Hand-over after the visit to the packing line.

The plant's automation team wants a sheet-fed paper crumpler: a bench-type machine that takes kraft sheets and packs them into pleated cushioning pads for cartons. They build one, for one line. It is a trial machine, so they want to watch the paper all the way through, and to shift or add things between runs without remaking parts.

**Paper.** Sheets are 365 x 445 mm, 110 g/m², under 20 g each, offered by hand one at a time. They should run in at 0.9 m/s or faster and come out packed to a tenth of their length or less. At least 40 sheets must lie on the machine.

**Operator.** One person feeds sheets and takes pads from the front. The feed point should be 900 to 1,100 mm above the floor. A finished pad must pull out by hand at any moment. Jams are cleared without tools, and clearing one must never start the machine.

**Place.** Indoors, dry, with paper dust, a few hours a day. The floor space is 1,100 mm wide and 1,200 mm deep. Nothing may rise above 2,000 mm, even when opened. Two people must be able to move it, so 75 kg at most.

**Supply and safety.** One 120 V socket, 180 W in steady running. The plant puts its own fence round the machine. The gate has a plain contact, and opening the gate must stop the drive.

**Money and shop.** Material and bought parts should stay under $6,000. Their own hours are not counted. They are a general machine shop used to cutting and machining plate. They have no welder, and their mill cannot stand long pieces on end. One fitter assembles it with hand tools.

## Design

**What the paper asks for**

A 60 mm roller must turn at 0.9/(π × 0.06) = 4.8 rev/s, or 286 rpm, to reach the feed speed. I aim for 333 rpm, which gives 1.05 m/s. Packing to a tenth means that a second set of rollers lets the paper out at less than a tenth of the speed at which the first set pushes it in. The sheet then has nowhere to go but into pleats.

**In at the front, out at the front**

A straight path would deliver pads at the back, away from the operator. So the sheet enters at the front, runs down and back at 20 degrees, turns upward on a 74 mm radius and is pleated as it rises. Two arched rails lead the pad forward over the top. The first nip lies 980 mm above the floor.

From the first nip to the pleating rollers the path is about 350 mm long. The sheet travels along its 365 mm side, so the next rollers have it before the first let go. Long edge first also suits the outer entry nips, which grip from 170 to 190 mm off the middle. Half of 445 is 222 mm and covers them, while half of 365 is 182 mm and would leave 12 mm of grip.

Solid guides would hide the paper. I use three sets of six clear polycarbonate ribs, 10 mm thick and routed from sheet.

**Fast rollers beside slow ones**

Two 60 mm rollers in one plane need axes more than 60 mm apart, and long pleats grow in that gap. I put the fast tyres outside two 10 mm guide plates and the slow tyres inside them. In side view they overlap, and the axes come to 41 mm apart.

**One motor for both speeds**

A second motor and driver for the slow rollers would eat into the parts budget. A plain chain reduction does not fit: at 12:1, even a 10-tooth wheel needs a partner of 120 teeth, about 243 mm across, on axes 41 mm apart.

Instead, an eccentric of 5 mm throw on the fast shaft rocks a 20 mm crank on the slow one. The crank swings 2 × asin(5/20) = 29 degrees. A one-way clutch turns each pull into a step, and a second clutch stops the shaft from running back. The ratio is 360/29 = 12.4, so 365 mm of paper packs to about 29 mm.

**Holding back a pad that must also pull out**

Slow rollers fixed to their shaft would hold the paper well, but would trap the pad. Each front one therefore sits on its own one-way clutch and can run ahead. Fast paper could then run ahead too, so two laminate jaws brake the rear slow shaft. A spring presses them on it with about 170 N each. With friction of 0.35 that gives 2 × 170 × 0.35 × 6.35 mm = 0.75 N m, or 30 N at the 25 mm tread radius. I estimate that the sheet buckles under about 16 N. A lock nut sets the drag.

**Torque at the fast shaft**

- Pushing paper against 30 N takes 30 × 0.03 = 0.9 N m.
- Stepping the slow shaft takes 0.9 N m there, and a quarter of that, 0.23 N m, at mid-stroke here.
- The two feed nips press with about 20 N each. If both slip at a friction of 0.8 they take 2 × 20 × 0.8 × 0.03 = 1.0 N m.

That makes 2.1 N m. A 100 W brushless motor gives 0.4 N m at 2,500 rpm. A 16:64 belt and 24:45 chains reduce it 7.5 to 1, and after 6% loss 2.8 N m is left. Feeder and fast rollers have the same chain ratio, so they neither stretch nor push the sheet between them.

Near the ends of the eccentric's stroke the leverage rises steeply. There a current limit alone does not cap the pull on the linkage, so the peak pull must be worked out against the clutches' rated torque, and a jam at that point needs a test.

**Opening it for a jam**

The rear rollers sit in a frame that swings back 30 degrees. Its pivot is only 6 mm above the line of the fast nips. A thick pad can thus push the slow nips open by 6 mm while the fast nips stay shut.

Lifting the arched rails opens the frame, and a sprung plunger holds it. The slow nips then gape 24 mm, the fast ones only 6 mm. That is the price of the pivot's place.

A switch cuts the drive from about 15 degrees on. Stop button, gate contact and swing switch lie in series with the motor relay's coil, and only the start button pulls it in.

**Plates on rods, on a slotted stand**

Without a welder, the stand is sawn aluminium T-slot profile, 50 and 40 mm, joined by end screws and corner blocks, and drilled in jigs. Long pieces never have to stand on the mill. The slots also take whatever the team adds later.

A milled housing for the rollers would be heavy and fixed. I use 10 mm aluminium plates, laser-cut and then bored, on ground rods of 15.875 and 12.7 mm. Stock clamp collars and set screws fix the places across the machine, so a rib or collar moves by loosening a screw or two. Ten of the twelve rollers don't: their set screws stand on flats 6 mm long. Shafting that needs no turning, and stock bearings, sprockets and collars, keep the parts bill down.

Most shafting is C45. Only the front rod and the slow front shaft are hardened, because needles or clutch rollers run directly on them. Polyurethane treads are moulded on their cores. Two shapes cover all twelve, so two simple moulds are enough.

**Electrics and cables**

A folded box under the deck holds the inlet, a 24 V supply, fuses, relay, motor driver and a small board. The board can drop the relay but never close it. Two optical sensors watch the sheet. Their leads run down a post in clips, and the motor cable hangs over the front of the deck. Straight down from the motor it would pass only about 10 mm from the sheet's edge, so a clip on the front rail draws it outwards.

**Building and servicing**

The fitter builds the stand, then the swing frame, then threads the head onto its rods from the right head plate leftwards. Belt, chains and springs follow. The head is lowered until four pins lie on the top rails and carry it, so both hands are free for the screws. At about 30 kg by my estimate it is too heavy for one fitter to lift over the posts, so a hoist must lower it, and the team has yet to say whether they have one. The feeder tilts on two dowels to tension its chain, and the motor slides to tension the belt.

**Check against the brief**

- Speed: met by ratio, 1.05 m/s.
- Packing to a tenth: 1/12.4 by ratio, to be tested with paper.
- Stock: met. The tray is 10.5 mm deep inside, which is 52 sheets at 0.2 mm. It stands behind the head, so the operator fetches paper from the back. So that one person can feed from the front alone, a working pile lies on the deck under the feeder during a run. The model's one sheet marks its place, with the front edge 9 to 66 mm from the deck's.
- Front feeding and take-off: met by layout, with the motor cable held about 30 mm outside the sheet's edge. Feed height: met, 980 mm.
- Pull-out by hand: to be tested, at about 30 N of drag.
- Jams without tools: the frame opens by hand, but whether crumpled paper comes out through the narrow 6 mm gap isn't shown. To be tested there and in the feeder, whose two nips do not open, so a sheet there must be drawn out by hand. If paper sticks at the fast rollers, the pivot must go lower; if it sticks in the feeder, the pinch rods need a hand release. No restart by itself: missed. The relay circuit prevents it once stop button, gate or swing switch has broken it, but a motor that has only stalled runs on when freed, so stop must be pressed first. The driver's overload alarm must therefore break the coil circuit itself, and a test must show that it does so before a hand can free the paper. The driver gets its current through the relay, so an alarm contact that opens on a fault is open before the start too, and how the start button bridges it has to be worked out. There is only one relay, so one welded contact would defeat it. A second relay must go in series, both with force-guided contacts that block the start button if either has welded. Together their coils must draw less than 0.2 A, the most that the swing switch can carry. A force-guided relay opens its resting contact before its working contact closes, so the start circuit must also be worked out to carry the coils over that gap.
- Gate contact: met, by an input in the same circuit. Its cable has its own gland in the rear wall of the box, and the contact takes the place of the wire loop in the board's plug. Belt, chains and nips are open, so the machine must not run unfenced. No fence keeps the feeding hand from the first nip, so safe feeding is missed. Clear covers must shut off belt, chains and in-running nips, with a front slot that passes paper but no fingers. Those in the way of a jam, at the feeder or the pleating rollers, must open without tools and break the relay circuit. The fast rollers have no brake, so their run-down must be timed against a reaching hand. How the covers are carried round the swing frame and the arched rails, how high and deep the slot is, and where the switches sit has to be worked out. The model below has no covers, alarm circuit or second relay yet, and it can't be released for building until they are in it.
- Floor space: met, 956 mm over the rod ends and about 1,056 mm from rail tips to tray.
- Height: met, about 1,785 mm at the highest point of the rails' swing.
- Mass: met by estimate, 57 kg, or about 65 kg with every collar and screw counted. That leaves 10 kg for the covers.
- Supply: met by estimate at the 2.1 N m above, but missed by 1 W at the motor's full 2.8 N m, so the driver's steady current must be held to 5.9 A and the draw measured. The driver's 6 A and 0.4 A of controls, second relay included, at 24 V make 154 W, or 181 W at 85% efficiency. For 2.1 N m the driver needs about 6 × 2.1/2.8 = 4.5 A, which makes 138 W in all. Short peaks go higher.
- Parts budget: not costed, so the parts list, with covers and second relay, must be priced against the $6,000 before release. One motor, stock shafting and two tread shapes serve it.
- Watching the paper: met along the guides by the clear ribs. Missed at the pleating rollers, where plates and shafts hide part of it: a small camera or mirror on the stand must show that part. Changes: met for ribs and added parts by set screws, collars and slots, missed for the ten rollers on flats, whose shafts need longer ones.
- Paper dust and daily hours: to be tested. The inch ball bearings are shielded, but the eccentric's bearing, chains and sensors are open to dust. That bearing must become a sealed 6805-2RS of the same size.

Other trade-offs: the long-edge-first sheet passes the right closing spring with only about 10 mm to spare. Nothing in the model keeps a hand-fed sheet in line yet, so the feeder needs a side stop. Two short chains have fixed centres and cannot be tensioned. The board's software is still to be written.

design.py (build123d, millimetres) builds the pieces and their assembly, and ends with product, the parts list, where each made piece names the folder of its shop programs. Part 1 of 4:

FILE: design.py
"""Sheet-fed paper crumpler, bench prototype: feeder, crumpling head and pad handler on a T-slot stand."""

import math
from collections import namedtuple

from build123d import *


def polar(length, angle):
    return Vector(length * math.cos(math.radians(angle)), length * math.sin(math.radians(angle)))


def heading(v):
    return math.degrees(math.atan2(v.Y, v.X))


# ---------------------------------------------------------------- sizes
# Stand. Heights are measured from the top of the deck, depths from its front edge.
DECK = 780  # above the floor
WIDTH = 820  # the deck is square
RAIL, POST = 50, 40  # T-slot profiles, slot 8 for M8 nuts
SLOT, LIP, CORE, PORT, NUT_T = 8.2, 3, 7, 6.8, 8
SPAN = WIDTH - 2 * RAIL
SIDE_X, LEG_X, INNER_X = (WIDTH - RAIL) / 2, 288, -128
HANGER_X, RIGHT_LINK_X = POST / 2 - SIDE_X, SIDE_X + POST / 2  # the faces of the top rails that carry the head
CROSS_YS = (RAIL / 2, WIDTH - RAIL / 2)
POST_YS, POST_H = (303, 398), 305
TOP_Y, TOP_L, TOP_Z = 262, 218, POST_H + POST / 2
FOOT_H, STRETCHER_H = 20, 90
LEG_L = DECK - RAIL - FOOT_H
CORNER_PIN, CORNER_WALL, CORNER_BORE, TIE_ROD = 19, 8, 18, 750  # the counterbores take a 10 mm socket, as in DIN 974-2
PANEL_T, PANEL_GAP = 12, 0.5
PANELS = {"left": (-SPAN / 2, INNER_X - RAIL / 2), "right": (INNER_X + RAIL / 2, SPAN / 2)}
LEDGE, LEDGE_T, LEDGE_L, LEDGE_BOLTS, LEDGE_SCREWS, LEDGE_IN = 25, 2, 600, (100, 500), (60, 540), 16
TRAY_W, TRAY_D, TRAY_H, TRAY_Y, TRAY_SCREW_X = 520, 372, 12, 508, 235
TRAY_RAIL_Y, TRAY_RAIL_L, TRAY_BAR_L, TRAY_BAR_T, TRAY_BOLT = 536, 648, 670, 10, 280
APRON_X, APRON_L, APRON_H, APRON_SLOT, APRON_SCREWS = -171, 431, 38, (22, 36, 9), (35, 297)  # slot: middle, length, width
SHEET_T, BEND_R = 1.5, 1.5
KRAFT, KRAFT_CORNER, KRAFT_TURN = (365, 445, 0.2), (240, 9), -9
BUMPER, PAD_RAILS = (322, 705), ((-77, 184, 155), (-31, 108, 82.5))  # the loose rails: corner, and heading of the long leg

# Stock and fits. Ground inch shafting slips into holes reamed 0.001 inch over.
SHAFT, ROD, WIRE, PLATE, KEY = 12.7, 15.875, 8, 10, 3.175
FLAT, FLAT_L = 0.8, 6  # a flat under a set screw takes its torque and fixes its place on the shaft
PIN, PIN_SEAT, PIN_FIT = 6, 5.97, 6.05  # dowels: pressed, and slipped
SHAFT_FIT, ROD_FIT, WIRE_FIT, RUN, PRESS, LEAD_IN = 12.73, 15.9, 8.05, 0.05, 0.04, 0.4
R8_OD, R8_W, R8_RACE, R8_FLANGE, R8_LAND = 28.575, 7.94, 18.5, 1.6, 0.4  # R8 and FR8 bearings with a wide inner ring
R8_PROUD = R8_FLANGE + R8_LAND
R8_SEAT, LINK_SEAT = 28.55, 36.98  # N7 seats of the ball bearings
CLUTCH_SEAT, CLUTCH_W, BH88_W = 19.05, 22.2, 12.7  # housing bore of the drawn cups RCB081214 and BH88, which come oversize
NEEDLE_SEAT, NEEDLE_W = 20.64, 7.94  # likewise for SCE105
BACKSTOP_SEAT, CLUTCH_HOUSING = 25, 28  # a clutch needs this much steel round it
BACKSTOP_SPIGOT, BACKSTOP_BAND = 25.05, 0.015  # close to s6: this press fit alone holds the backstop in the head plate
SHAFT_BUSH, ROD_BUSH, BUSH_L = 15.9, 19.075, 9.525  # seats and length of SAE 841 bushes, 5/8 and 3/4 inch outside
BUSH_OVER, BUSH_PRESS = 0.075, 0.05  # they come 0.003 inch over, inside and out, and close to a running fit when pressed in
HANDLER_BUSH, HANGER_BUSH, HANGER_FLANGE = 20, 32, 2
COLLARS = {SHAFT: (28.6, 10.3, 3), ROD: (33.3, 11, 4)}  # outside, width, screw
SHAFT_COLLAR, ROD_COLLAR, COLLAR_SEAT = COLLARS[SHAFT][1], COLLARS[ROD][1], 3
SET_COLLARS = {"Set collar": (25.4, 11), "Slim collar": (22, 7)}
WASHERS = {"Washer M8": (8.4, 16, 1.6), "Large washer M8": (8.4, 24, 2), "Washer M6": (6.4, 12, 1.6), "Thrust washer": (16, 28, 1)}
LOCK_WASHERS, EYE_WASHER_T = {4: (4.3, 8, 0.5), 8: (8.4, 15, 0.8)}, 3
END_PLAY = 0.2
EDGE_BREAK = 0.4  # on sawn and laser-cut edges that a hand meets
PITCH = {3: 0.5, 4: 0.7, 5: 0.8, 6: 1, 8: 1.25, 10: 1, 12: 1}  # M10 and M12 are fine threads

# Rollers.
TYRE_D, TYRE_W, BODY_D, PLAIN_D, ROLLER_L = 60, 21, 45, 50, 55
CORE_D, HUB_D, HUB_L, IDLER_W = 28, 32, 10, 22
HUB_SET = ROLLER_L + HUB_L / 2
SQUEEZE, FEED_SQUEEZE = 2, 0.8  # treads and rods give this much: 50 N in an entry nip, 20 N in a feed nip

# Axes, as (depth, height) seen from the right.
FRONT_ROD, REAR_ROD, LOW_STUB = Vector(276, 405), Vector(425, 405), Vector(276, 320)
PIVOT = Vector(425, 346)  # in line with the entry nips, which stay shut while a pad of up to 6 mm opens the exit nips
ENTRY, EXIT, MOTOR = Vector(325, 340.2), Vector(325, 381), Vector(215, 352)  # the entry chain keeps 3% of slack
NIP = Vector((TYRE_D + PLAIN_D) / 2 - SQUEEZE, 0)
REAR_ENTRY, REAR_EXIT = ENTRY + NIP, EXIT + NIP
SLOPE, FEED = -20, Vector(170, 227.5)
TRANSFER = FEED + polar(101.5, SLOPE)  # 16 chain pitches, less the slack
PINCH = polar((TYRE_D + R8_OD) / 2 - FEED_SQUEEZE, SLOPE - 90)
FEED_PINCH, TRANSFER_PINCH = FEED + PINCH, TRANSFER + PINCH
TOP_ROD, RIB_ROD, BACK_ROD, BACK_STUB = Vector(155, 267), Vector(230, 236), Vector(375, 205), Vector(385, 260)
LAP_PIN, LAP_HOLE = Vector(360, 288), 7  # the feeder tilts on two dowels, which sets its chain's centres by 2.6 each way
LAP_SCREWS = (LAP_PIN - Vector(25, 0), LAP_PIN + Vector(25, 0))
MOTOR_LAP_SCREWS = (Vector(282, 345), Vector(282, 375))
PATH_Y, PATH_GAP = ENTRY.X + TYRE_D / 2, 3  # the sheet rises here, with this room on each side
PATH_START = TRANSFER + polar(TYRE_D / 2, SLOPE - 90)
PATH_R = (PATH_Y - PATH_START.X) / (1 - math.sin(math.radians(SLOPE)))

# Places across the machine.
MIDDLE = -12  # of the paper path
HEAD_X, GUIDE_X = 283, 158  # inner faces: of the head plates from 0, of the guide plates from MIDDLE
HEAD_OUT, HEAD_FRONT = HEAD_X + PLATE, 258
FEEDER_LEFT, FEEDER_RIGHT = -HEAD_X + PLATE, HEAD_X - 2 * PLATE  # inner faces
RIB_XS, REAR_RIB_XS = (-187, -100, -36, 74, 132, 204), (-220, -114, -47, 63, 143, 172)
BACK_BAR_XS, BACK_BAR_T = (-249, 211), 15
FEED_ROLLER_X, PINCH_X, STEADY_X, CENTRE_ARM_X, IDLER_GAP, CENTRE_GAP = -20, -18.5, 58, 80, 22, 6
ENTRY_ROLLER, EXIT_ROLLER, OUTER_ROLLER = GUIDE_X + PLATE + 1, GUIDE_X - R8_PROUD, GUIDE_X + PLATE + R8_PROUD  # free ends of the cores, from MIDDLE
RIBBED_X, FEED_COLLARS = -124, (FEED_ROLLER_X - SHAFT_COLLAR, -240, -251)
FRONT_COLLARS, LOW_COLLARS, FEED_END_COLLAR = (123, -160, -HEAD_OUT - ROD_COLLAR, -317), (-262, -HEAD_X), 352
BLOCK_X, BLOCK = -93, (51, 44, 30)  # wide, high, deep
BLOCK_LEG, BLOCK_STEP, BLOCK_BORE, BLOCK_SCREW, BLOCK_SET = 26, 16, 29, Vector(10, 9), 30

# Rods and shafts: diameter, left end, right end.
RODS = {
    "front_rod": (ROD, -494, 443), "rear_stub_left": (ROD, -421, -268), "rear_stub_right": (ROD, 237, 460),
    "low_stub_left": (ROD, -310, -155), "low_stub_right": (ROD, 126, HEAD_OUT), "pivot_rod": (ROD, -HEAD_OUT, HEAD_OUT),
    "coupling_bar": (ROD, -254, 229), "sensor_rod": (ROD, -455, 16), "top_rod": (ROD, -319, 290),
    "rib_rod": (SHAFT, -350, 275), "pinch_rod": (SHAFT, -299, 320), "back_rod": (SHAFT, -285, 275),
    "back_stub": (SHAFT, 0, 64), "crossbar": (WIRE, MIDDLE - 169, MIDDLE + 169),
    "feed_shaft": (SHAFT, -387, 364), "transfer_shaft": (SHAFT, -310, 275), "entry_shaft": (SHAFT, -295, 333),
    "exit_shaft": (SHAFT, -306, 157), "rear_entry_shaft": (SHAFT, MIDDLE - 236, MIDDLE + 236), "rear_exit_shaft": (SHAFT, MIDDLE - 167, MIDDLE + 167),
}

# Drive: HTD 5M belt and ANSI 25 chains.
MOTOR_SIZE, MOTOR_L, MOTOR_FLANGE, MOTOR_PILOT, MOTOR_SHAFT, MOTOR_PCD = 90, 66, 12, 83, 12, 104
MOTOR_X, MOTOR_PLATE_T, MOTOR_CABLE, MOTOR_SEAM = HEAD_X - PLATE, 20, 47, 50
MOTOR_SCREWS = [polar(MOTOR_PCD / 2, 45 + 90 * k) for k in range(4)]
MOTOR_HOLE, MOTOR_SHIFT = 42, 1.25  # the motor slides this far each way on its screws to tension the belt
PAD_BOLT, PAD_SLOT, SPARE_HOLES = Vector(108, 314), 20, (Vector(155, 390), Vector(155, 314))
BELT_PITCH, BELT_W, BELT_T, BELT_LINE, PULLEY_W, PULLEY_X, PULLEY_HUB = 5, 20, 1.8, 0.57, 22, 296, 9
MOTOR_TEETH, PULLEY_TEETH = 16, 64
CHAIN_PITCH, CHAIN_ROLLER, CHAIN_INNER, CHAIN_PLATE, CHAIN_LEAF = 6.35, 3.3, 3.2, 5.8, 1
TOOTH_W, SPROCKET_L, BIG_HUB_L = 2.8, 12.7, 20
DRIVE_TEETH, TRANSFER_TEETH = (24, 45), (18, 18)  # feed and entry chains gear alike, so that a sheet is neither pulled nor pushed between them
SLEEVE_D, SLEEVE_X, SLEEVE_L, SLEEVE_FLANGE, SLEEVE_BORE = 25.4, HEAD_OUT + 1 + END_PLAY, 59, 30, 16.5  # for stock 1 inch bores
ENTRY_CHAIN_X = PULLEY_X + PULLEY_W + SPROCKET_L - TOOTH_W / 2
FEED_CHAIN_X, TRANSFER_CHAIN_X = ENTRY_CHAIN_X + SPROCKET_L, -305
SHORT_KEY, LONG_KEY, SLEEVE_KEY_X = (KEY, KEY, 10), (6.35, 4.76, 40), 324  # ANSI B17.1 for 1/2 and 1 inch: wide, high, long
KEYS = {  # middles of the keyseats
    "feed_shaft": (TRANSFER_CHAIN_X + 6, FEED_CHAIN_X - 13), "transfer_shaft": (TRANSFER_CHAIN_X + 6,),
    "entry_shaft": (-HEAD_X + 12, ENTRY_CHAIN_X - 13),
}

# Stepping drive and drag brake of the exit shafts
THROW, CRANK, CRANK_T, CON_LINK, CON_LINK_T, SHOULDER, CRANK_BUSH_L = 5, 20, 20, 36, 8, 12, 10
ECCENTRIC_SEAT, ECCENTRIC_OD, ECCENTRIC_W, ECCENTRIC_HUB, ECCENTRIC_L = 25, 37, 7, 28, 18  # bearing 6805
JAW_X, JAW_T, JAW_H, JAW_GAP, JAW_SCREW = 55.5, 12, 12, 2, 12.5
DRAG_WIRE, DRAG_OD, DRAG_COILS, DRAG_FREE, DRAG_L = 2, 11, 4.5, 22.5, 18  # 50 N/mm, 224 N as fitted

# Links, springs and stops.
LINK, LINK_W, LINK_T, LINK_SLIT, LINK_SCREW = FRONT_ROD.Y - TOP_Z, 26, 12, 3, 15
REST = LINK - (POST + PIN) / 2  # four pins this far below the rods lie on the top rails and carry the head while it is screwed on
SENSOR_ROD = FRONT_ROD + polar(LINK, 223)
SENSOR_LINKS = ((-129, -90), (-87, 22))  # left face, angle
SENSOR_D, SENSOR_L, SENSOR_WINDOW = 18, 38, 6  # short M18 barrel with radial optics
HANGER_SCREW = Vector(POST_YS[0], 288)
HANGER = (HANGER_SCREW - FRONT_ROD).length
HANGER_MID, HANGER_REST = (HANGER * drop / (FRONT_ROD.Y - HANGER_SCREW.Y) for drop in (LINK, REST))
HANGER_TURNS = [heading(Vector(y, HANGER_SCREW.Y) - p) for y, p in zip(POST_YS, (FRONT_ROD, REAR_ROD))]
HANGER_BOLTS = [p + polar(HANGER_MID, a) for p, a in zip((FRONT_ROD, REAR_ROD), HANGER_TURNS)]  # through the top rail
EYE, EYE_T = 21, 2
SPRING_XS = ((-HEAD_X + ROD_COLLAR + EYE_T / 2, -242), (243, 214))  # on the front rod, on the coupling bar
SPRING_WIRE, SPRING_OD, SPRING_COILS, SPRING_FREE = 1.6, 14, 43, 92
SPRING_L = math.hypot(REAR_ROD.X - FRONT_ROD.X - 2 * EYE, SPRING_XS[0][1] - SPRING_XS[0][0])
SWING, LIFT, STOP_R, STOP_SLOT = 30, 80, 19, 6.4
SWING_PIN, LIFT_PIN = 270, 270  # where the stop pins stand round their pivots
STOP_X = GUIDE_X - PLATE - END_PLAY  # inner faces of the swing stops, from MIDDLE
CATCH_GAP, CATCH_R, CATCH_LOBE, CATCH_ANGLE, SWITCH_ANGLE = 0.5, 38, 48, -85, -40  # plunger and switch face a lobe of the swing plate
CATCH_X = MIDDLE + GUIDE_X + PLATE + CATCH_GAP
CATCH_PIN, CATCH_HOLE, CATCH_STROKE, CATCH_THREAD, CATCH_L = 5, 6.5, 5, 17, 22  # index plunger GN 617.1-5
CATCH_IN = CATCH_STROKE - CATCH_GAP
SWITCH_TRIP, SWITCH_L = 15, 50  # a pad swings the frame by 10 degrees at most
SWITCH_GAP = CATCH_GAP  # its face is flush with the catch plate, close to the aluminium lobe
CHEEK_T, CHEEK_SCREW = 6, 21
TAB_W, TAB_H, TAB_FOOT, TAB_EAR, TAB_SCREW = 14, 52, 20, 16, Vector(295, 310)

# Handler.
HANDLER_X, APEX = 173, Vector(185, 553)
FRONT_ARC, REAR_ARC, LOOP = (420, 53), (250, 60), (12, 276)  # radius, angle
RAIL_EYE = APEX - Vector(0, REAR_ARC[0]) + polar(REAR_ARC[0] - LOOP[0], 90 - REAR_ARC[1])
EYE_PIN = RAIL_EYE + polar(4.6, 90 - REAR_ARC[1]) + polar(13, 180 - REAR_ARC[1])  # fills the mouth of the eye
CROSSBARS, UPRIGHT_TOP = (Vector(140, 608), Vector(190, 608)), 628
CLAMP_D, CLAMP_T, CLAMP_OFF, CLAMP_HOLE, CLAMP_STEP, CLAMP_GAP, CLAMP_ANGLES = 25, 12, 12, 3.5, 4.4, 0.2, (90, 95)
CLAMP_SCREWS = [APEX - Vector(0, FRONT_ARC[0]) + polar(FRONT_ARC[0] + CLAMP_OFF, a) for a in CLAMP_ANGLES]
HANDLER_BUSH_GAP = 1  # the bush stands clear of the swing plate, so that the arm bears on its inner friction pad
HANDLER_BUSH_D, HANDLER_BUSH_L = 23, HANDLER_X + WIRE / 2 - GUIDE_X - PLATE - HANDLER_BUSH_GAP
NUT_M6, FRICTION_D = 5.2, 14
FRICTION_T = HANDLER_BUSH_L + HANDLER_BUSH_GAP - NUT_M6
PAD_LONG, PAD_SHORT, PAD_R, KNOB, KNOB_THREAD = 312, 182, 75, 25, 11

# Control box under the deck
BOX_W, BOX_D, BOX_H, BOX_LIP, BOX_AT = 320, 220, 100, 18, (165, 260)
BOX_SCREWS = [Vector(x, y * (BOX_D / 2 + 10)) for x in (-148, 148) for y in (-1, 1)]
UNITS = {  # size, place on the floor of the box, half the distance between the two screws
    "Power supply": ((220, 62, 31), (-35, 65), 95), "Motor driver": ((131, 96, 37), (85, -40), 55), "Power relay": ((50, 34, 35), (118, 65), 18),
    "Fuse block": ((44, 56, 34), (-10, -2), 14),
}
BOARD, BOARD_AT, STANDOFF = (90, 64, 1.6), Vector(-85, -25), 10
BOARD_HOLES = [Vector(x * 40, y * 27) for x in (-1, 1) for y in (-1, 1)]
STATION_GLAND, MOTOR_GLAND = (-80, 55), (130, 55)  # on the front wall: across, high
INLET, INLET_CUT, INLET_SCREW, SMALL_GLANDS = (115, 62), (48, 28), 30, ((-125, 55), (-95, 55), (40, 55), (63, 55))  # on the rear wall; the last is for the gate contact
EARTH_STUD, LUG_T, LUG_L, LUG_BARREL = Vector(140, 28), 0.8, 8, 4
VENT, VENT_PITCH, VENT_ROWS = (4, 60), 10, ((-1, -140, 5), (-1, 30, 8), (1, -65, 9))  # wall, first slot, count
VENTS = [Vector(x + VENT_PITCH * k, side * BOX_D / 2, BOX_H / 2) for side, x, count in VENT_ROWS for k in range(count)]
CLIP, CLIP_H, LAND = 12, 6, 11  # cable clips stick on the land beside a profile's slot
MOTOR_CLIP_H, MOTOR_CLIP_BORE = 8.5, 12  # the thick motor cable has a wider tie

# Stop and start station. It stands out in front of the left leg with its buttons upward, in sight and under the palm
STATION, STATION_LID, STATION_WALL, STATION_BUTTON, STATION_FIX, STATION_INLET = (110, 72, 45), 20, 3, 25, 40, 20
STATION_AT = Vector(-LEG_X - STATION_BUTTON, -62, -165)
STATION_SCREWS = [Vector(x * 47, y * 28) for x in (-1, 1) for y in (-1, 1)]
BRACKET, BRACKET_T, BRACKET_BOLTS = (100, 50), 5, (18, 38)

FLATS = {  # middles of the flats
    "feed_shaft": [FEED_ROLLER_X + HUB_SET], "transfer_shaft": [FEED_ROLLER_X + HUB_SET],
    "entry_shaft": [MIDDLE + side * (ENTRY_ROLLER + HUB_SET) for side in (-1, 1)],
    "rear_entry_shaft": [MIDDLE + side * (x + HUB_SET) for side in (-1, 1) for x in (CENTRE_GAP / 2, OUTER_ROLLER)],
    "rear_exit_shaft": [MIDDLE + side * (EXIT_ROLLER - HUB_SET) for side in (-1, 1)],
    "pivot_rod": [x + PLATE / 2 for x in (-HEAD_OUT, MIDDLE - STOP_X - PLATE, MIDDLE + STOP_X, CATCH_X, HEAD_X)],
}

# ---------------------------------------------------------------- features
Bore = namedtuple("Bore", "kind d at along depth blind")  # kind: drill, flat, ream, bore, tap or cut
HOLES = {}
UP, DOWN, RIGHT, LEFT, BACK, FRONT = (Vector(v) for v in ((0, 0, 1), (0, 0, -1), (1, 0, 0), (-1, 0, 0), (0, 1, 0), (0, -1, 0)))
ON_BASE = (Align.CENTER, Align.CENTER, Align.MIN)
ZERO = Vector(0, 0)


def through(kind, d, *points, t=PLATE, origin=ZERO):
    """Holes through the face of a plate."""
    return [Bore(kind, d, p - origin + UP * t, DOWN, t, False) for p in points]


def set_tap(d, point, angle, wall, z=PLATE / 2, origin=ZERO):
    """A tapped hole for a set screw, from an edge that lies wall away from a bore's axis."""
    return [Bore("tap", d, point - origin + polar(wall, angle) + UP * z, polar(-1, angle), wall - 2, False)]


def end_taps(length):
    return [Bore("tap", 8, ZERO, UP, 22, False), Bore("tap", 8, UP * length, DOWN, 22, False)]


def key_holes(size, way, *places, d=6):
    """Holes across a profile, through which a hex key reaches an end screw."""
    return [Bore("drill", d, UP * z - way * size / 2, way, size, False) for z in places]


def drill(holes):
    """Cuts holes in the part being built. Seats get a lead-in, blind taps their core hole."""
    for h in holes:
        r, seat = h.d / 2, h.kind in ("ream", "bore")
        with Locations(Plane(h.at, z_dir=h.along)):
            Cylinder(r, h.depth, align=ON_BASE, mode=Mode.SUBTRACT)
            if seat:
                Cone(r + LEAD_IN, r, LEAD_IN, align=ON_BASE, mode=Mode.SUBTRACT)
            if seat and not h.blind:
                with Locations((0, 0, h.depth - LEAD_IN)):
                    Cone(r, r + LEAD_IN, LEAD_IN, align=ON_BASE, mode=Mode.SUBTRACT)
            if h.blind and h.kind != "flat":
                d, depth = pilot(h)
                Cylinder(d / 2, depth, align=ON_BASE, mode=Mode.SUBTRACT)
                with Locations((0, 0, depth)):
                    Cone(d / 2, 0, (0.18 if seat else 0.3) * d, align=ON_BASE, mode=Mode.SUBTRACT)


def pilot(h):
    """Diameter and full depth of the drill that goes first."""
    if h.kind == "tap":
        return round(h.d - PITCH[h.d] + 0.01, 1), h.depth + 3 * PITCH[h.d] * h.blind
    if h.kind == "ream":
        return round(h.d - 0.25, 1), h.depth + h.blind
    return h.d, h.depth


def rounded(corners, origin=ZERO):
    """An outline through corners (x, y, radius)."""
    points, ends = [Vector(x, y) - origin for x, y, _ in corners], []
    with BuildSketch(mode=Mode.PRIVATE) as outline:
        with BuildLine():
            for k, (p, (_, _, r)) in enumerate(zip(points, corners)):
                back, ahead = (points[k - 1] - p).normalized(), (points[(k + 1) % len(points)] - p).normalized()
                half = math.radians(back.get_angle(ahead)) / 2
                ends.append((p + back * (r / math.tan(half)), p + ahead * (r / math.tan(half))))
                if r:
                    ThreePointArc(ends[k][0], p + (back + ahead).normalized() * (r / math.sin(half) - r), ends[k][1])
            for k in range(len(ends)):
                Line(ends[k - 1][1], ends[k][0])
        make_face()
    return outline.sketch


def oblong(x0, x1, y0, y1, r, origin=ZERO):
    return rounded([(x0, y0, r), (x1, y0, r), (x1, y1, r), (x0, y1, r)], origin)


def tangent(a, ra, b, rb):
    """The angle at which a band that runs anticlockwise leaves circle a for circle b."""
    return heading(b - a) - math.degrees(math.acos((ra - rb) / (b - a).length))


def lobes(*circles):
    """The outline that a band takes round circles (centre, radius), listed anticlockwise."""
    pairs = list(zip(circles, circles[1:] + circles[:1]))
    angles = [tangent(*a, *b) for a, b in pairs]
    with BuildSketch(mode=Mode.PRIVATE) as outline:
        with BuildLine():
            for k, ((a, ra), (b, rb)) in enumerate(pairs):
                CenterArc(a, ra, angles[k - 1], (angles[k] - angles[k - 1]) % 360)
                Line(a + polar(ra, angles[k]), b + polar(rb, angles[k]))
        make_face()
    return outline.sketch


def plate(outline, holes, t=PLATE):
    with BuildPart() as part:
        extrude(outline, t, dir=UP)
        drill(holes)
    return part.part


def turned(profile, holes=()):
    """A round piece from its half section (radius, z)."""
    with BuildPart() as part:
        with BuildSketch(Plane.XZ):
            with BuildLine():
                Polyline(profile, close=True)
            make_face()
        revolve(axis=Axis.Z)
        drill(holes)
    return part.part


def ring(bore, outside, length, z=0):
    return turned([(bore / 2, z), (outside / 2, z), (outside / 2, z + length), (bore / 2, z + length)])


def stepped(steps, lead):
    """One flank of a turned piece from steps (diameter, z at which it ends), with a chamfer at each end."""
    points, z = [], 0
    for d, end in steps:
        points += [(d / 2, z), (d / 2, end)]
        z = end
    (r0, _), (r1, _) = points[0], points[-1]
    return [(r0 - lead, 0), (r0, abs(lead)), *points[1:-1], (r1, z - abs(lead)), (r1 - lead, z)]


TURNED = {}  # outside steps, inside steps


def sleeve(name):
    outside, inside = TURNED[name]
    bore = stepped(inside, -LEAD_IN) if inside else [(0, 0), (0, outside[-1][1])]
    return turned(stepped(outside, LEAD_IN) + bore[::-1], HOLES.get(name, ()))


def keyway(bore, length, width=KEY):
    """Cuts the keyway of a hub, toward +X."""
    Box((bore + width) / 2 + 0.1, width, length, align=(Align.MIN, Align.CENTER, Align.MIN), mode=Mode.SUBTRACT)


def keyseat(d, z, key):
    """The outline of a keyseat on the +X side of a shaft, at its floor."""
    width, height, length = key
    with BuildSketch(Plane.YZ.offset((d - height) / 2), mode=Mode.PRIVATE) as seat:
        with Locations((0, z)):
            SlotOverall(length, width, rotation=90)
    return seat.sketch


def stop_slot(start, sweep):
    """The slot in which a stop pin runs round a pivot."""
    with BuildSketch(mode=Mode.PRIVATE) as slot:
        with BuildLine(mode=Mode.PRIVATE):
            arc = CenterArc((0, 0), STOP_R, start, sweep)
        SlotArc(arc, STOP_SLOT)
    return slot.sketch


def channel(width, height, lip=0):
    """The section of a folded sheet U, with outward lips if wanted."""
    w, t, r = width / 2, SHEET_T, BEND_R
    top = [(w, height - t, r), (w + lip, height - t, 0), (w + lip, height, 0), (w - t, height, r + t)] if lip else [(w, height, 0), (w - t, height, 0)]
    half = [(w, 0, r + t), *top, (w - t, t, r)]
    return rounded(half + [(-x, y, r) for x, y, r in half[::-1]])


# ---------------------------------------------------------------- stand
def t_slot(size):
    """Four slots round a screw port, with a void in each corner; the deck profile is fluted."""
    h = size / 2
    room, void, corner = (13, 8.1, CORNER_PIN) if size == RAIL else (11, 5.6, 15.5)
    half = [(h, SLOT / 2), (h - LIP, SLOT / 2), (h - LIP, room), (room + 1.4, room), (CORE, CORE - 1.4)]
    with BuildSketch(mode=Mode.PRIVATE) as section:
        RectangleRounded(size, size, 2)
        Circle(PORT / 2, mode=Mode.SUBTRACT)
        with GridLocations(2 * corner, 2 * corner, 2, 2):
            Circle(void / 2, mode=Mode.SUBTRACT)
        with PolarLocations(0, 4):
            Polygon(*half, *[(x, -y) for x, y in half[::-1]], align=None, mode=Mode.SUBTRACT)
            for y in (-15.5, -9.5, 9.5, 15.5) if size == RAIL else ():
                Polygon((h, y + 1), (h - 0.6, y), (h, y - 1), align=None, mode=Mode.SUBTRACT)
    return section.sketch


PROFILES = {
    "cross_rail": (RAIL, SPAN), "side_rail": (RAIL, SPAN), "inner_rail": (RAIL, SPAN), "leg": (RAIL, LEG_L),
    "side_stretcher": (POST, SPAN), "cross_stretcher": (POST, 2 * LEG_X - POST),
    "left_post": (POST, POST_H), "right_post": (POST, POST_H), "rear_post": (POST, POST_H), "top_rail": (POST, TOP_L), "tray_rail": (POST, TRAY_RAIL_L),
}
HOLES["cross_rail"] = end_taps(SPAN) + key_holes(RAIL, FRONT, SPAN / 2 - LEG_X, SPAN / 2 + LEG_X) + key_holes(RAIL, RIGHT, SPAN / 2 + INNER_X)
HOLES["side_rail"] = key_holes(RAIL, FRONT, *[y - RAIL for y in POST_YS])
HOLES["inner_rail"] = end_taps(SPAN)
HOLES["leg"] = end_taps(LEG_L) + key_holes(RAIL, BACK, STRETCHER_H - FOOT_H)
HOLES["side_stretcher"] = end_taps(SPAN) + key_holes(POST, RIGHT, SPAN / 2)
HOLES["cross_stretcher"] = end_taps(PROFILES["cross_stretcher"][1])
HOLES["left_post"] = end_taps(POST_H) + key_holes(POST, BACK, 78, 100, d=8)
HOLES["right_post"] = end_taps(POST_H) + key_holes(POST, BACK, 78, 120, d=8)
HOLES["rear_post"] = end_taps(POST_H)
HOLES["top_rail"] = key_holes(POST, BACK, *[y - TOP_Y for y in POST_YS]) + key_holes(POST, RIGHT, *[p.X - TOP_Y for p in HANGER_BOLTS], d=9)
HOLES["tray_rail"] = []


def profile(name):
    size, length = PROFILES[name]
    return plate(t_slot(size), HOLES[name], length)


def chamfered_profile(name):
    """The four outer edges of each sawn end are broken."""
    size, length = PROFILES[name]
    with BuildPart() as part:
        Box(size, size, length, align=ON_BASE)
        chamfer(part.edges().filter_by(Axis.Z, reverse=True), EDGE_BREAK)
        extrude(t_slot(size), length, dir=UP, mode=Mode.INTERSECT)
        drill(HOLES[name])
    return part.part


def make_cross_rail():
    return profile("cross_rail")


def make_side_rail():
    return profile("side_rail")


def make_inner_rail():
    return chamfered_profile("inner_rail")


def make_leg():
    return chamfered_profile("leg")


def make_side_stretcher():
    return profile("side_stretcher")


def make_cross_stretcher():
    return chamfered_profile("cross_stretcher")


def make_left_post():
    return profile("left_post")


def make_right_post():
    return profile("right_post")


def make_rear_post():
    return profile("rear_post")


def make_top_rail():
    """Its ends stand open beside the head, so all their edges are broken."""
    with BuildPart() as part:
        extrude(t_slot(POST), TOP_L, dir=UP)
        chamfer(part.faces().filter_by(Axis.Z).edges(), EDGE_BREAK)
        drill(HOLES["top_rail"])
    return part.part


def make_tray_rail():
    return chamfered_profile("tray_rail")


def corner_screw_hole(way, d):
    """Toward the rail that lies that way, with a counterbore from the far face."""
    far = way * -RAIL / 2
    return [Bore("flat", CORNER_BORE, far, way, RAIL - CORNER_WALL, True), Bore("drill", d, -far, -way, CORNER_WALL, False)]


# A screw holds each block on its cross rail; a tie rod from the rear draws two blocks onto a side rail.
# Its nut is thread-locked, so that it draws out like one long bolt and frees the key holes under the posts
CORNER_DOWELS = [Bore("ream", 8, way * RAIL / 2 + (UP - across) * CORNER_PIN, -way, 10, True) for way, across in ((RIGHT, BACK), (BACK, RIGHT))]
HOLES["front_corner"] = CORNER_DOWELS + corner_screw_hole(RIGHT, 9) + [Bore("tap", 6, BACK * RAIL / 2, FRONT, RAIL / 2 - 5, False)]
HOLES["rear_corner"] = CORNER_DOWELS + corner_screw_hole(RIGHT, 9) + corner_screw_hole(BACK, 6.6)


def corner_block(name):
    with BuildPart() as part:
        Box(RAIL, RAIL, RAIL)
        drill(HOLES[name])
    return part.part


def make_front_corner():
    return corner_block("front_corner")


def make_rear_corner():
    return corner_block("rear_corner")


HOLES["ledge"] = [Bore("drill", 9, Vector(0, RAIL / 2 - PANEL_T, z), RIGHT, LEDGE_T, False) for z in LEDGE_BOLTS]
HOLES["ledge"] += [Bore("drill", 4, Vector(LEDGE_IN, 0, z), BACK, LEDGE_T, False) for z in LEDGE_SCREWS]


def make_ledge():
    """The angle on which a deck panel lies"""
    angle = rounded([(0, 0, 0), (LEDGE, 0, 0), (LEDGE, LEDGE_T, 0), (LEDGE_T, LEDGE_T, 0), (LEDGE_T, LEDGE, 0), (0, LEDGE, 0)])
    return plate(angle, HOLES["ledge"], LEDGE_L)


def panel_holes(side):
    """About the middle of the panel's underside: screw pilots, and the tray rail's bolt"""
    x0, x1 = PANELS[side]
    middle = Vector((x0 + x1) / 2, WIDTH / 2)
    screws = [Vector(x, (WIDTH - LEDGE_L) / 2 + z) for x in (x0 + LEDGE_IN, x1 - LEDGE_IN) for z in LEDGE_SCREWS]
    screws += [Vector(BOX_AT) + p for p in BOX_SCREWS if side == "right"]
    bolt = Vector(MIDDLE + (TRAY_BOLT if side == "right" else -TRAY_BOLT), TRAY_RAIL_Y)
    return [Bore("flat", 2.5, p - middle, UP, 8.5, True) for p in screws] + through("cut", 9, bolt, t=PANEL_T, origin=middle)


HOLES["left_panel"], HOLES["right_panel"] = panel_holes("left"), panel_holes("right")


def panel(side):
    w, d = (PANELS[side][1] - PANELS[side][0]) / 2 - PANEL_GAP, SPAN / 2 - PANEL_GAP
    return plate(oblong(-w, w, -d, d, 1), HOLES[side + "_panel"], PANEL_T)


def make_left_panel():
    return panel("left")


def make_right_panel():
    return panel("right")


HOLES["tray_bar"] = through("drill", 9, Vector(-TRAY_BOLT, 0), Vector(TRAY_BOLT, 0), t=TRAY_BAR_T)


def make_tray_bar():
    with BuildPart() as part:
        Box(TRAY_BAR_L, RAIL, TRAY_BAR_T, align=ON_BASE)
        chamfer(part.edges().filter_by(Axis.X, reverse=True), EDGE_BREAK)
        drill(HOLES["tray_bar"])
    return part.part


TURNED["tray_post"] = [(18, TRAY_BAR_T + POST)], [(9, TRAY_BAR_T + POST)]


def make_tray_post():
    return sleeve("tray_post")


TRAY_MIDDLE = Vector(0, TRAY_Y + TRAY_D / 2)
TRAY_SCREWS = [Vector(x, y) for y in (TRAY_RAIL_Y, CROSS_YS[1]) for x in (-TRAY_SCREW_X, TRAY_SCREW_X)]
HOLES["tray"] = through("cut", 9, *TRAY_SCREWS, t=SHEET_T, origin=TRAY_MIDDLE)


def make_tray():
    """Holds the stock of sheets, which are offered to the front nip by hand."""
    with BuildPart() as part:
        extrude(Plane.XZ * channel(TRAY_W, TRAY_H), TRAY_D / 2 - SHEET_T - BEND_R, both=True)
        extrude(Plane.YZ * channel(TRAY_D, TRAY_H), TRAY_W / 2 - SHEET_T - BEND_R, both=True)
        chamfer(part.edges().group_by(Axis.Z)[-1], EDGE_BREAK)
        drill(HOLES["tray"])
    return part.part


APRON_WINDOW = (Vector(APRON_SLOT[0], POST / 2), *APRON_SLOT[1:])
HOLES["tray_apron"] = through("cut", 9, Vector(APRON_SCREWS[1], POST / 2), t=SHEET_T)


def make_tray_apron():
    """Covers the front of the tray rail."""
    with BuildPart() as part:
        extrude(oblong(0, APRON_L, 0, APRON_H, 2), SHEET_T, dir=UP)
        drill(HOLES["tray_apron"])
        with Locations(APRON_WINDOW[0]):
            Box(*APRON_WINDOW[1:], SHEET_T, align=ON_BASE, mode=Mode.SUBTRACT)
    return part.part


HOLES["station_bracket"] = [Bore("drill", 9, Vector(0, y, STATION[0] / 2 + STATION_BUTTON), RIGHT, BRACKET_T, False) for y in BRACKET_BOLTS]
HOLES["station_bracket"] += [Bore("tap", 4, Vector(-STATION_AT.Y, 0, STATION[0] / 2 + side * STATION_FIX), BACK, BRACKET_T, False) for side in (-1, 1)]


def make_station_bracket():
    """The angle that holds the stop and start buttons out in front of the deck"""
    (w, h), t = BRACKET, BRACKET_T
    return plate(rounded([(0, 0, 0), (w, 0, 0), (w, t, 0), (t, t, 0), (t, h, 0), (0, h, 0)]), HOLES["station_bracket"], STATION[0])


# ---------------------------------------------------------------- rods and shafts
def shafting(name):
    d, left, right = RODS[name]
    with BuildPart() as part:
        Cylinder(d / 2, right - left, align=ON_BASE)
        chamfer(part.edges().filter_by(GeomType.CIRCLE), 2 * LEAD_IN)
        for x in KEYS.get(name, ()):
            extrude(keyseat(d, x - left, SHORT_KEY), KEY, mode=Mode.SUBTRACT)
        for x in FLATS.get(name, ()):
            with Locations((d / 2, 0, x - left)):
                Box(2 * FLAT, d, FLAT_L, mode=Mode.SUBTRACT)
    return part.part


def make_front_rod():
    return shafting("front_rod")


def make_rear_stub_left():
    return shafting("rear_stub_left")


def make_rear_stub_right():
    return shafting("rear_stub_right")


def make_low_stub_left():
    return shafting("low_stub_left")


def make_low_stub_right():
    return shafting("low_stub_right")


def make_pivot_rod():
    return shafting("pivot_rod")


def make_coupling_bar():
    return shafting("coupling_bar")


def make_sensor_rod():
    return shafting("sensor_rod")


def make_top_rod():
    return shafting("top_rod")


def make_rib_rod():
    return shafting("rib_rod")


def make_pinch_rod():
    return shafting("pinch_rod")


def make_back_rod():
    return shafting("back_rod")


def make_back_stub():
    return shafting("back_stub")


def make_crossbar():
    return shafting("crossbar")


def make_feed_shaft():
    return shafting("feed_shaft")


def make_transfer_shaft():
    return shafting("transfer_shaft")


def make_entry_shaft():
    return shafting("entry_shaft")


def make_exit_shaft():
    return shafting("exit_shaft")


def make_rear_entry_shaft():
    return shafting("rear_entry_shaft")


def make_rear_exit_shaft():
    return shafting("rear_exit_shaft")


# ---------------------------------------------------------------- head
HEAD_TOP, HEAD_BACK = 425, 445
HEAD_OUTLINE = [(HEAD_FRONT, 297, 3), (300, 297, 10), (320, 276, 10), (HEAD_BACK, 276, 10), (HEAD_BACK, HEAD_TOP, 3), (HEAD_FRONT, HEAD_TOP, 3)]
HEAD_SETS = [(FRONT_ROD, 90, HEAD_TOP - FRONT_ROD.Y), (REAR_ROD, 0, HEAD_BACK - REAR_ROD.X), (PIVOT, 0, HEAD_BACK - PIVOT.X), (LOW_STUB, 270, LOW_STUB.Y - 297)]
HEAD_HOLES = (
    through("ream", ROD_FIT, FRONT_ROD, REAR_ROD, PIVOT, LOW_STUB, origin=FRONT_ROD)
    + through("bore", R8_SEAT, ENTRY, origin=FRONT_ROD)
    + through("drill", LAP_HOLE, *LAP_SCREWS, origin=FRONT_ROD) + through("ream", PIN_SEAT, LAP_PIN, origin=FRONT_ROD)
    + [hole for spot in HEAD_SETS for hole in set_tap(5, *spot, origin=FRONT_ROD)]
)
HOLES["left_head_plate"] = HEAD_HOLES + through("bore", BACKSTOP_SEAT, EXIT, origin=FRONT_ROD) + through("tap", 4, TAB_SCREW, origin=FRONT_ROD)
HOLES["right_head_plate"] = HEAD_HOLES + through("tap", 6, *MOTOR_LAP_SCREWS, origin=FRONT_ROD)


def make_left_head_plate():
    return plate(rounded(HEAD_OUTLINE, FRONT_ROD), HOLES["left_head_plate"])


def make_right_head_plate():
    return plate(rounded(HEAD_OUTLINE, FRONT_ROD), HOLES["right_head_plate"])


MOTOR_OUTLINE = [(62, 300, 1), (302, 300, 3), (302, 392, 3), (266, 392, 3), (266, 406, 1), (62, 406, 1)]
MOTOR_RECESS = Bore("cut", MOTOR_PILOT + 2 * MOTOR_SHIFT, ZERO, UP, 2.5, False)  # for the pilot of a 90 mm frame
PAD_SLOT_ENDS = (PAD_BOLT - MOTOR, PAD_BOLT - MOTOR + LEFT * PAD_SLOT)
HOLES["motor_plate"] = (
    [MOTOR_RECESS] + through("cut", MOTOR_HOLE, ZERO, t=MOTOR_PLATE_T)
    + through("tap", 6, *MOTOR_SCREWS, t=MOTOR_PLATE_T)
    + through("drill", 6.6, *SPARE_HOLES, t=MOTOR_PLATE_T, origin=MOTOR)
    + through("drill", 9, *PAD_SLOT_ENDS, t=MOTOR_PLATE_T)
    + through("ream", ROD_FIT, LOW_STUB, origin=MOTOR)
    + through("drill", 6.6, *MOTOR_LAP_SCREWS, origin=MOTOR)
)


def make_motor_plate():
    """Its rear end is halved, and laps the inside of the right head plate."""
    with BuildPart() as part:
        extrude(rounded(MOTOR_OUTLINE, MOTOR), MOTOR_PLATE_T, dir=UP)
        with Locations((HEAD_FRONT - END_PLAY - MOTOR.X, 0, PLATE)):
            Box(60, 120, PLATE, align=(Align.MIN, Align.CENTER, Align.MIN), mode=Mode.SUBTRACT)
        drill(HOLES["motor_plate"])
        with Locations(PAD_SLOT_ENDS[1]):
            Box(PAD_SLOT, 9, MOTOR_PLATE_T, align=(Align.MIN, Align.CENTER, Align.MIN), mode=Mode.SUBTRACT)
    return part.part


HOLES["motor_pad"] = through("tap", 8, ZERO)


def make_motor_pad():
    """A spare mounting pad, tapped for its bolt."""
    return plate(oblong(-14, 14, -22, 12, 2), HOLES["motor_pad"])


GUIDE_BACK = PATH_Y - PATH_GAP - 1
GUIDE_OUTLINE = [(HEAD_FRONT, 303, 6), (335, 303, 10), (GUIDE_BACK, 322, 20), (GUIDE_BACK, 402, 15), (305, HEAD_TOP, 20), (HEAD_FRONT, HEAD_TOP, 6)]
HOLES["guide_plate"] = (
    through("ream", ROD_FIT, FRONT_ROD, LOW_STUB, origin=FRONT_ROD) + through("bore", R8_SEAT, EXIT, origin=FRONT_ROD)
    + through("ream", SHAFT_BUSH, ENTRY, origin=FRONT_ROD) + set_tap(5, *HEAD_SETS[0], origin=FRONT_ROD)
)


def make_guide_plate():
    """Stands between a fast and a slow roller: its thickness is their offset. A bush in it backs the entry shaft."""
    return plate(rounded(GUIDE_OUTLINE, FRONT_ROD), HOLES["guide_plate"])


SWING_FRONT = PATH_Y + PATH_GAP + 1
LOBE_END = SWITCH_ANGLE + SWITCH_TRIP


def lobe_corner(start, end, r):
    """Where the lobe's tangents at two angles meet."""
    p = PIVOT + polar(CATCH_LOBE / math.cos(math.radians(end - start) / 2), (start + end) / 2)
    return p.X, p.Y, r


# The plunger rides on the lobe until it drops into its hole, and the switch sees the lobe until the frame is half open
LOBE = [(413, 320, 6), (413, PIVOT.Y - CATCH_LOBE, 8), lobe_corner(-90, LOBE_END - 10, CATCH_LOBE), lobe_corner(LOBE_END - 10, LOBE_END + 10, 4)]
SWING_OUTLINE = [(SWING_FRONT, 320, 18), *LOBE, (453, 333, 6), (453, 365, 20), (444, 385, 20), (444, 423, 14), (410, 423, 12), (404, 402, 5), (SWING_FRONT, 402, 12)]
STAY = REAR_ROD + polar(STOP_R, LIFT_PIN)
HOLES["swing_plate"] = (
    through("ream", ROD_BUSH, PIVOT, origin=PIVOT) + through("ream", ROD_FIT, REAR_ROD, origin=PIVOT)
    + through("bore", R8_SEAT, REAR_ENTRY, REAR_EXIT, origin=PIVOT)
    + through("ream", PIN_SEAT, polar(STOP_R, SWING_PIN)) + through("tap", 6, STAY, origin=PIVOT)
    + through("drill", CATCH_HOLE, polar(CATCH_R, CATCH_ANGLE + SWING - 0.5))
    + set_tap(5, REAR_ROD, 0, 444 - REAR_ROD.X, origin=PIVOT)
)


def make_swing_plate():
    return plate(rounded(SWING_OUTLINE, PIVOT), HOLES["swing_plate"])


SLOT_PLAY = math.degrees((STOP_SLOT - PIN) / 2 / STOP_R)
SLOTS = {  # start and sweep; the swing stop leaves 3 degrees for the treads to wear
    "swing_stop": (SWING_PIN - SWING + SLOT_PLAY, SWING + 3), "handler_arm": (LIFT_PIN + SLOT_PLAY, LIFT - 2 * SLOT_PLAY),
}
HOLES["swing_stop"] = through("ream", ROD_FIT, ZERO) + set_tap(5, ZERO, 0, 15)


def make_swing_stop():
    """Locates the swing frame on its rod and ends its travel; its screw stands on a flat, in line with the catch plate's"""
    with BuildPart() as part:
        extrude(lobes((ZERO, 15), (polar(STOP_R, SWING_PIN - SWING - 1), 9), (polar(STOP_R, SWING_PIN + 4), 9)), PLATE, dir=UP)
        extrude(stop_slot(*SLOTS["swing_stop"]), PLATE, dir=UP, mode=Mode.SUBTRACT)
        drill(HOLES["swing_stop"])
    return part.part


CATCH_OUTLINE = [(-16, 16, 10), (-16, -16, 20), (-12, -52, 10), (12, -52, 12), (43, -38, 12), (43, -14, 8), (18, -8, 4), (18, 16, 4)]
HOLES["catch_plate"] = (
    through("ream", ROD_FIT, ZERO) + through("tap", 10, polar(CATCH_R, CATCH_ANGLE)) + through("tap", 12, polar(CATCH_R, SWITCH_ANGLE)) + set_tap(5, ZERO, 0, 18)
)


def make_catch_plate():
    """Stands still on the pivot rod; its plunger holds the swing frame open, and its switch keeps the drive off meanwhile"""
    return plate(rounded(CATCH_OUTLINE), HOLES["catch_plate"])


JAW_BAR = Vector((REAR_ROD - REAR_EXIT).length, 0)
HOLES["brake_jaw"] = [Bore("drill", 6.6, Vector(JAW_SCREW, JAW_H, JAW_T / 2), FRONT, JAW_H - JAW_GAP / 2, False)]


def make_brake_jaw():
    """Two of these grip the coupling bar and rub on the rear exit shaft with 170 N each"""
    end = JAW_BAR.X + JAW_H
    outline = rounded([(-JAW_H, JAW_GAP / 2, 0), (end, JAW_GAP / 2, 0), (end, JAW_H, 8), (-JAW_H, JAW_H, 8)])
    return plate(outline, through("cut", SHAFT + RUN, ZERO, t=JAW_T) + through("cut", ROD, JAW_BAR, t=JAW_T) + HOLES["brake_jaw"], JAW_T)


def make_drag_spring():
    """Presses the brake's jaws, and each pair of the handler's friction pads"""
    return ring(DRAG_OD - 2 * DRAG_WIRE, DRAG_OD, DRAG_L)


CENTRE_ARM = Vector((REAR_ENTRY - REAR_ROD).length, 0)

HOLES["centre_arm"] = through("ream", ROD_FIT, ZERO) + through("ream", SHAFT_BUSH, CENTRE_ARM) + set_tap(5, ZERO, 180, 20)


def make_centre_arm():
    """Backs the rear entry shaft beside the centre rollers."""
    return plate(rounded([(-20, -14, 4), (CENTRE_ARM.X + 14, -14, 12), (CENTRE_ARM.X + 14, 14, 12), (-20, 14, 4)]), HOLES["centre_arm"])


HOLES["guide_block"] = through("ream", ROD_FIT, ZERO, t=LINK_T) + set_tap(5, ZERO, 90, 23, LINK_T / 2)


def make_guide_block():
    """Backs a guide plate on the front rod."""
    return plate(oblong(-17, 27, -18, 23, 3), HOLES["guide_block"], LINK_T)


HOLES["hanger"] = (
    through("bore", HANGER_BUSH, ZERO) + through("ream", PIN_SEAT, Vector(HANGER_REST, 0)) + through("tap", 8, Vector(HANGER_MID, 0))
    + through("drill", 9, Vector(HANGER, 0)) + [Bore("tap", 4, Vector(0, -23, PLATE / 2), BACK, 8, False)]
)


def make_hanger():
    return plate(rounded([(-23, -23, 18), (25, -23, 40), (HANGER + 24, -16, 3), (HANGER + 24, 16, 3), (25, 23, 40), (-23, 23, 18)]), HOLES["hanger"])


TURNED["hanger_bush"] = [(HANGER_BUSH + 4, HANGER_FLANGE), (HANGER_BUSH + 2 * PRESS, HANGER_FLANGE + PLATE)], [(16, HANGER_FLANGE + PLATE)]


def make_hanger_bush():
    return sleeve("hanger_bush")


LINK_JAW = (LINK_W - LINK_SLIT) / 2
LINK_REST = Vector(REST, (LINK_SLIT + LINK_JAW) / 2)
LINK_HOLES = through("ream", ROD_FIT, ZERO, t=LINK_T) + [
    Bore(kind, d, Vector(x, 0, LINK_T / 2) - way * LINK_W / 2, way, LINK_JAW, False)
    for x in (LINK_SCREW, LINK - LINK_SCREW) for kind, d, way in (("drill", 5.5, FRONT), ("tap", 5, BACK))
]
HOLES["clamp_link"] = LINK_HOLES + through("ream", ROD_FIT, Vector(LINK, 0), t=LINK_T) + through("ream", PIN_SEAT, LINK_REST, t=LINK_T)
HOLES["sensor_link"] = LINK_HOLES + through("ream", SENSOR_D, Vector(LINK, 0), t=LINK_T)


def slit_link(name):
    """Slit from eye to eye; a screw beside each eye draws it shut."""
    with BuildPart() as part:
        extrude(oblong(-LINK_W / 2, LINK + LINK_W / 2, -LINK_W / 2, LINK_W / 2, 9), LINK_T, dir=UP)
        drill(HOLES[name])
        Box(LINK, LINK_SLIT, LINK_T, align=(Align.MIN, Align.CENTER, Align.MIN), mode=Mode.SUBTRACT)
    return part.part


def make_clamp_link():
    return slit_link("clamp_link")


def make_sensor_link():
    return slit_link("sensor_link")


STEADY = Vector((EXIT - ENTRY).length, 0)
HOLES["steady"] = through("ream", SHAFT_BUSH, ZERO, STEADY) + through("tap", 4, Vector(CHEEK_SCREW, -5), Vector(CHEEK_SCREW, 5))
HOLES["steady"] += [Bore("tap", 4, Vector(14, 12, PLATE / 2), FRONT, 6, True)]  # spare
HOLES["steady_cheek"] = through("drill", 13, ZERO, t=CHEEK_T) + through("drill", 4.5, Vector(CHEEK_SCREW, 5), t=CHEEK_T)


def make_steady():
    """Rides on the entry and exit shafts and keeps their distance."""
    return plate(oblong(-12, STEADY.X + 11, -12, 12, 8), HOLES["steady"])


def make_steady_cheek():
    return plate(oblong(-12, 30, -14, 14, 2), HOLES["steady_cheek"], CHEEK_T)


HOLES["spring_eye"] = through("cut", 16.2, ZERO, t=EYE_T) + through("cut", 4, Vector(EYE, 0), t=EYE_T)


def make_spring_eye():
    return plate(lobes((ZERO, 12), (Vector(EYE, 0), 5)), HOLES["spring_eye"], EYE_T)


def make_nip_spring():
    return ring(SPRING_OD - 2 * SPRING_WIRE, SPRING_OD, SPRING_L)


TAB_HOLE = 12  # from the back of the web, in the foot and in the ear
HOLES["cable_tab"] = [
    Bore("cut", 7.5, Vector(-(TAB_W + SHEET_T + BEND_R) / 2, -TAB_HOLE, SHEET_T), DOWN, SHEET_T, False),
    Bore("cut", 4.5, Vector(0, -TAB_HOLE, TAB_H - TAB_EAR / 2), LEFT, SHEET_T, False),
]


def make_cable_tab():
    """A spare tab: a strip with a pierced foot, and an ear for its screw."""
    t, r = SHEET_T, BEND_R
    foot = rounded([(0, TAB_H, 0), (-t, TAB_H, 0), (-t, t, r), (-TAB_FOOT, t, 0), (-TAB_FOOT, 0, 0), (0, 0, r + t)])
    ear = rounded([(-TAB_W, 0, 0), (-TAB_W, -t, 0), (-t, -t, r), (-t, -TAB_FOOT, 0), (0, -TAB_FOOT, 0), (0, 0, r + t)])
    with BuildPart() as part:
        extrude(Plane.YZ.offset(-TAB_W) * foot, TAB_W - r - t, dir=RIGHT)
        extrude(Plane.XY.offset(TAB_H) * ear, TAB_EAR, dir=DOWN)
        drill(HOLES["cable_tab"])
    return part.part


# ---------------------------------------------------------------- rollers
TURNED["roller_core"] = [(CORE_D, ROLLER_L), (HUB_D, ROLLER_L + HUB_L)], [(SHAFT_FIT, ROLLER_L + HUB_L)]
HOLES["roller_core"] = set_tap(5, ZERO, 0, HUB_D / 2, HUB_SET)
TURNED["exit_core"] = [(CORE_D, ROLLER_L)], [(CLUTCH_SEAT, ROLLER_L)]
TREADS = {"stepped_tread": (TYRE_D, TYRE_W), "plain_tread": (PLAIN_D, ROLLER_L)}  # the running face: across, wide
TURNED["idler"] = [(TYRE_D, IDLER_W)], [(28.5, IDLER_W)]
TURNED["idler_spacer"] = [(16, IDLER_GAP - 2 * R8_PROUD)], [(12.8, IDLER_GAP - 2 * R8_PROUD)]
TURNED["ribbed_sleeve"] = [(18, 28)], [(SHAFT - 2 * PRESS, 28)]
SLEEVE_GROOVES, GROOVE_W, GROOVE_D = (4.5, 10.5, 16, 22), 1.5, 16.5


def make_roller_core():
    return sleeve("roller_core")


def make_exit_core():
    return sleeve("exit_core")


def tread(name):
    """Cured on its knurled core, to which it bonds; the mould gives its size and centres it on the core."""
    d, width = TREADS[name]
    body = [(BODY_D / 2, width), (BODY_D / 2, ROLLER_L - LEAD_IN), (BODY_D / 2 - LEAD_IN, ROLLER_L)] if width < ROLLER_L else []
    return turned([(CORE_D / 2, 0), *stepped([(d, width)], LEAD_IN), *body, (CORE_D / 2, ROLLER_L)])


def make_stepped_tread():
    return tread("stepped_tread")


def make_plain_tread():
    return tread("plain_tread")


def make_idler():
    return sleeve("idler")


def make_idler_spacer():
    return sleeve("idler_spacer")


def make_ribbed_sleeve():
    """Fends the pleats off the entry shaft."""
    with BuildPart() as part:
        add(sleeve("ribbed_sleeve"))
        for z in SLEEVE_GROOVES:
            add(ring(GROOVE_D, 20, GROOVE_W, z), mode=Mode.SUBTRACT)
    return part.part


# ---------------------------------------------------------------- drive
TURNED["drive_sleeve"] = (
    [(SLEEVE_FLANGE, PULLEY_X - SLEEVE_X), (SLEEVE_D - 0.02, SLEEVE_L)],
    [(NEEDLE_SEAT, NEEDLE_W), (SLEEVE_BORE, SLEEVE_L - NEEDLE_W), (NEEDLE_SEAT, SLEEVE_L)],
)


def make_drive_sleeve():
    """Carries the large pulley and both driving sprockets round the front rod"""
    with BuildPart() as part:
        add(sleeve("drive_sleeve"))
        extrude(keyseat(SLEEVE_D, SLEEVE_KEY_X - SLEEVE_X, LONG_KEY), LONG_KEY[1], mode=Mode.SUBTRACT)
    return part.part


TURNED["eccentric"] = [(ECCENTRIC_SEAT + 0.01, CON_LINK_T), (ECCENTRIC_HUB, ECCENTRIC_L)], []
ECCENTRIC_SET = (CON_LINK_T + ECCENTRIC_L) / 2
HOLES["eccentric"] = [Bore("ream", SHAFT_FIT, Vector(-THROW, 0), UP, ECCENTRIC_L, False)] + set_tap(5, Vector(-THROW, 0), 0, ECCENTRIC_HUB / 2 + THROW, ECCENTRIC_SET)


def make_eccentric():
    """Keyed to the entry shaft, with a set screw on the key"""
    with BuildPart() as part:
        add(sleeve("eccentric"))
        with Locations((-THROW, 0)):
            keyway(SHAFT, ECCENTRIC_L)
    return part.part


HOLES["connecting_link"] = through("bore", LINK_SEAT, ZERO, t=CON_LINK_T) + through("tap", 5, Vector(CON_LINK, 0), t=CON_LINK_T)
HOLES["crank"] = through("ream", CLUTCH_SEAT, ZERO, t=CRANK_T) + [
    Bore("flat", 11, Vector(CRANK, 0, CRANK_T), DOWN, CRANK_T - CRANK_BUSH_L, True), Bore("ream", 8, Vector(CRANK, 0), UP, CRANK_BUSH_L + 1.5, True),
]


def make_connecting_link():
    with BuildSketch() as outline:
        Circle(22)
        SlotCenterPoint((CON_LINK / 2, 0), (CON_LINK, 0), 12)
        fillet(outline.vertices().filter_by_position(Axis.X, 15, 25), 4)
    return plate(outline.sketch, HOLES["connecting_link"], CON_LINK_T)


def make_crank():
    return plate(lobes((ZERO, CLUTCH_HOUSING / 2), (Vector(CRANK, 0), 8.5)), HOLES["crank"], CRANK_T)


TURNED["backstop_housing"] = [(BACKSTOP_SPIGOT, PLATE), (CLUTCH_HOUSING, CLUTCH_W)], [(CLUTCH_SEAT, CLUTCH_W)]


def make_backstop_housing():
    """Its clutch bearing takes the link's pull and stops the exit shaft running back"""
    return sleeve("backstop_housing")


# ---------------------------------------------------------------- feeder
FEEDER_FRONT, FEEDER_BACK, FEEDER_BOTTOM, FEEDER_TOP, FEEDER_SPARE = 137, 402, 134, 283, Vector(160, 250)
FEEDER_OUTLINE = [
    (FEEDER_FRONT, 160, 5), (235, FEEDER_BOTTOM, 20), (FEEDER_BACK, FEEDER_BOTTOM, 30), (FEEDER_BACK, 302, 5), (318, 302, 5),
    (306, 270, 15), (215, 270, 30), (170, FEEDER_TOP, 20), (FEEDER_FRONT, FEEDER_TOP, 12),
]
CHIN_FRONT, CHIN_BACK = (Vector(x, y) for x, y, _ in FEEDER_OUTLINE[:2])
CHIN = heading(CHIN_BACK - CHIN_FRONT) - 90
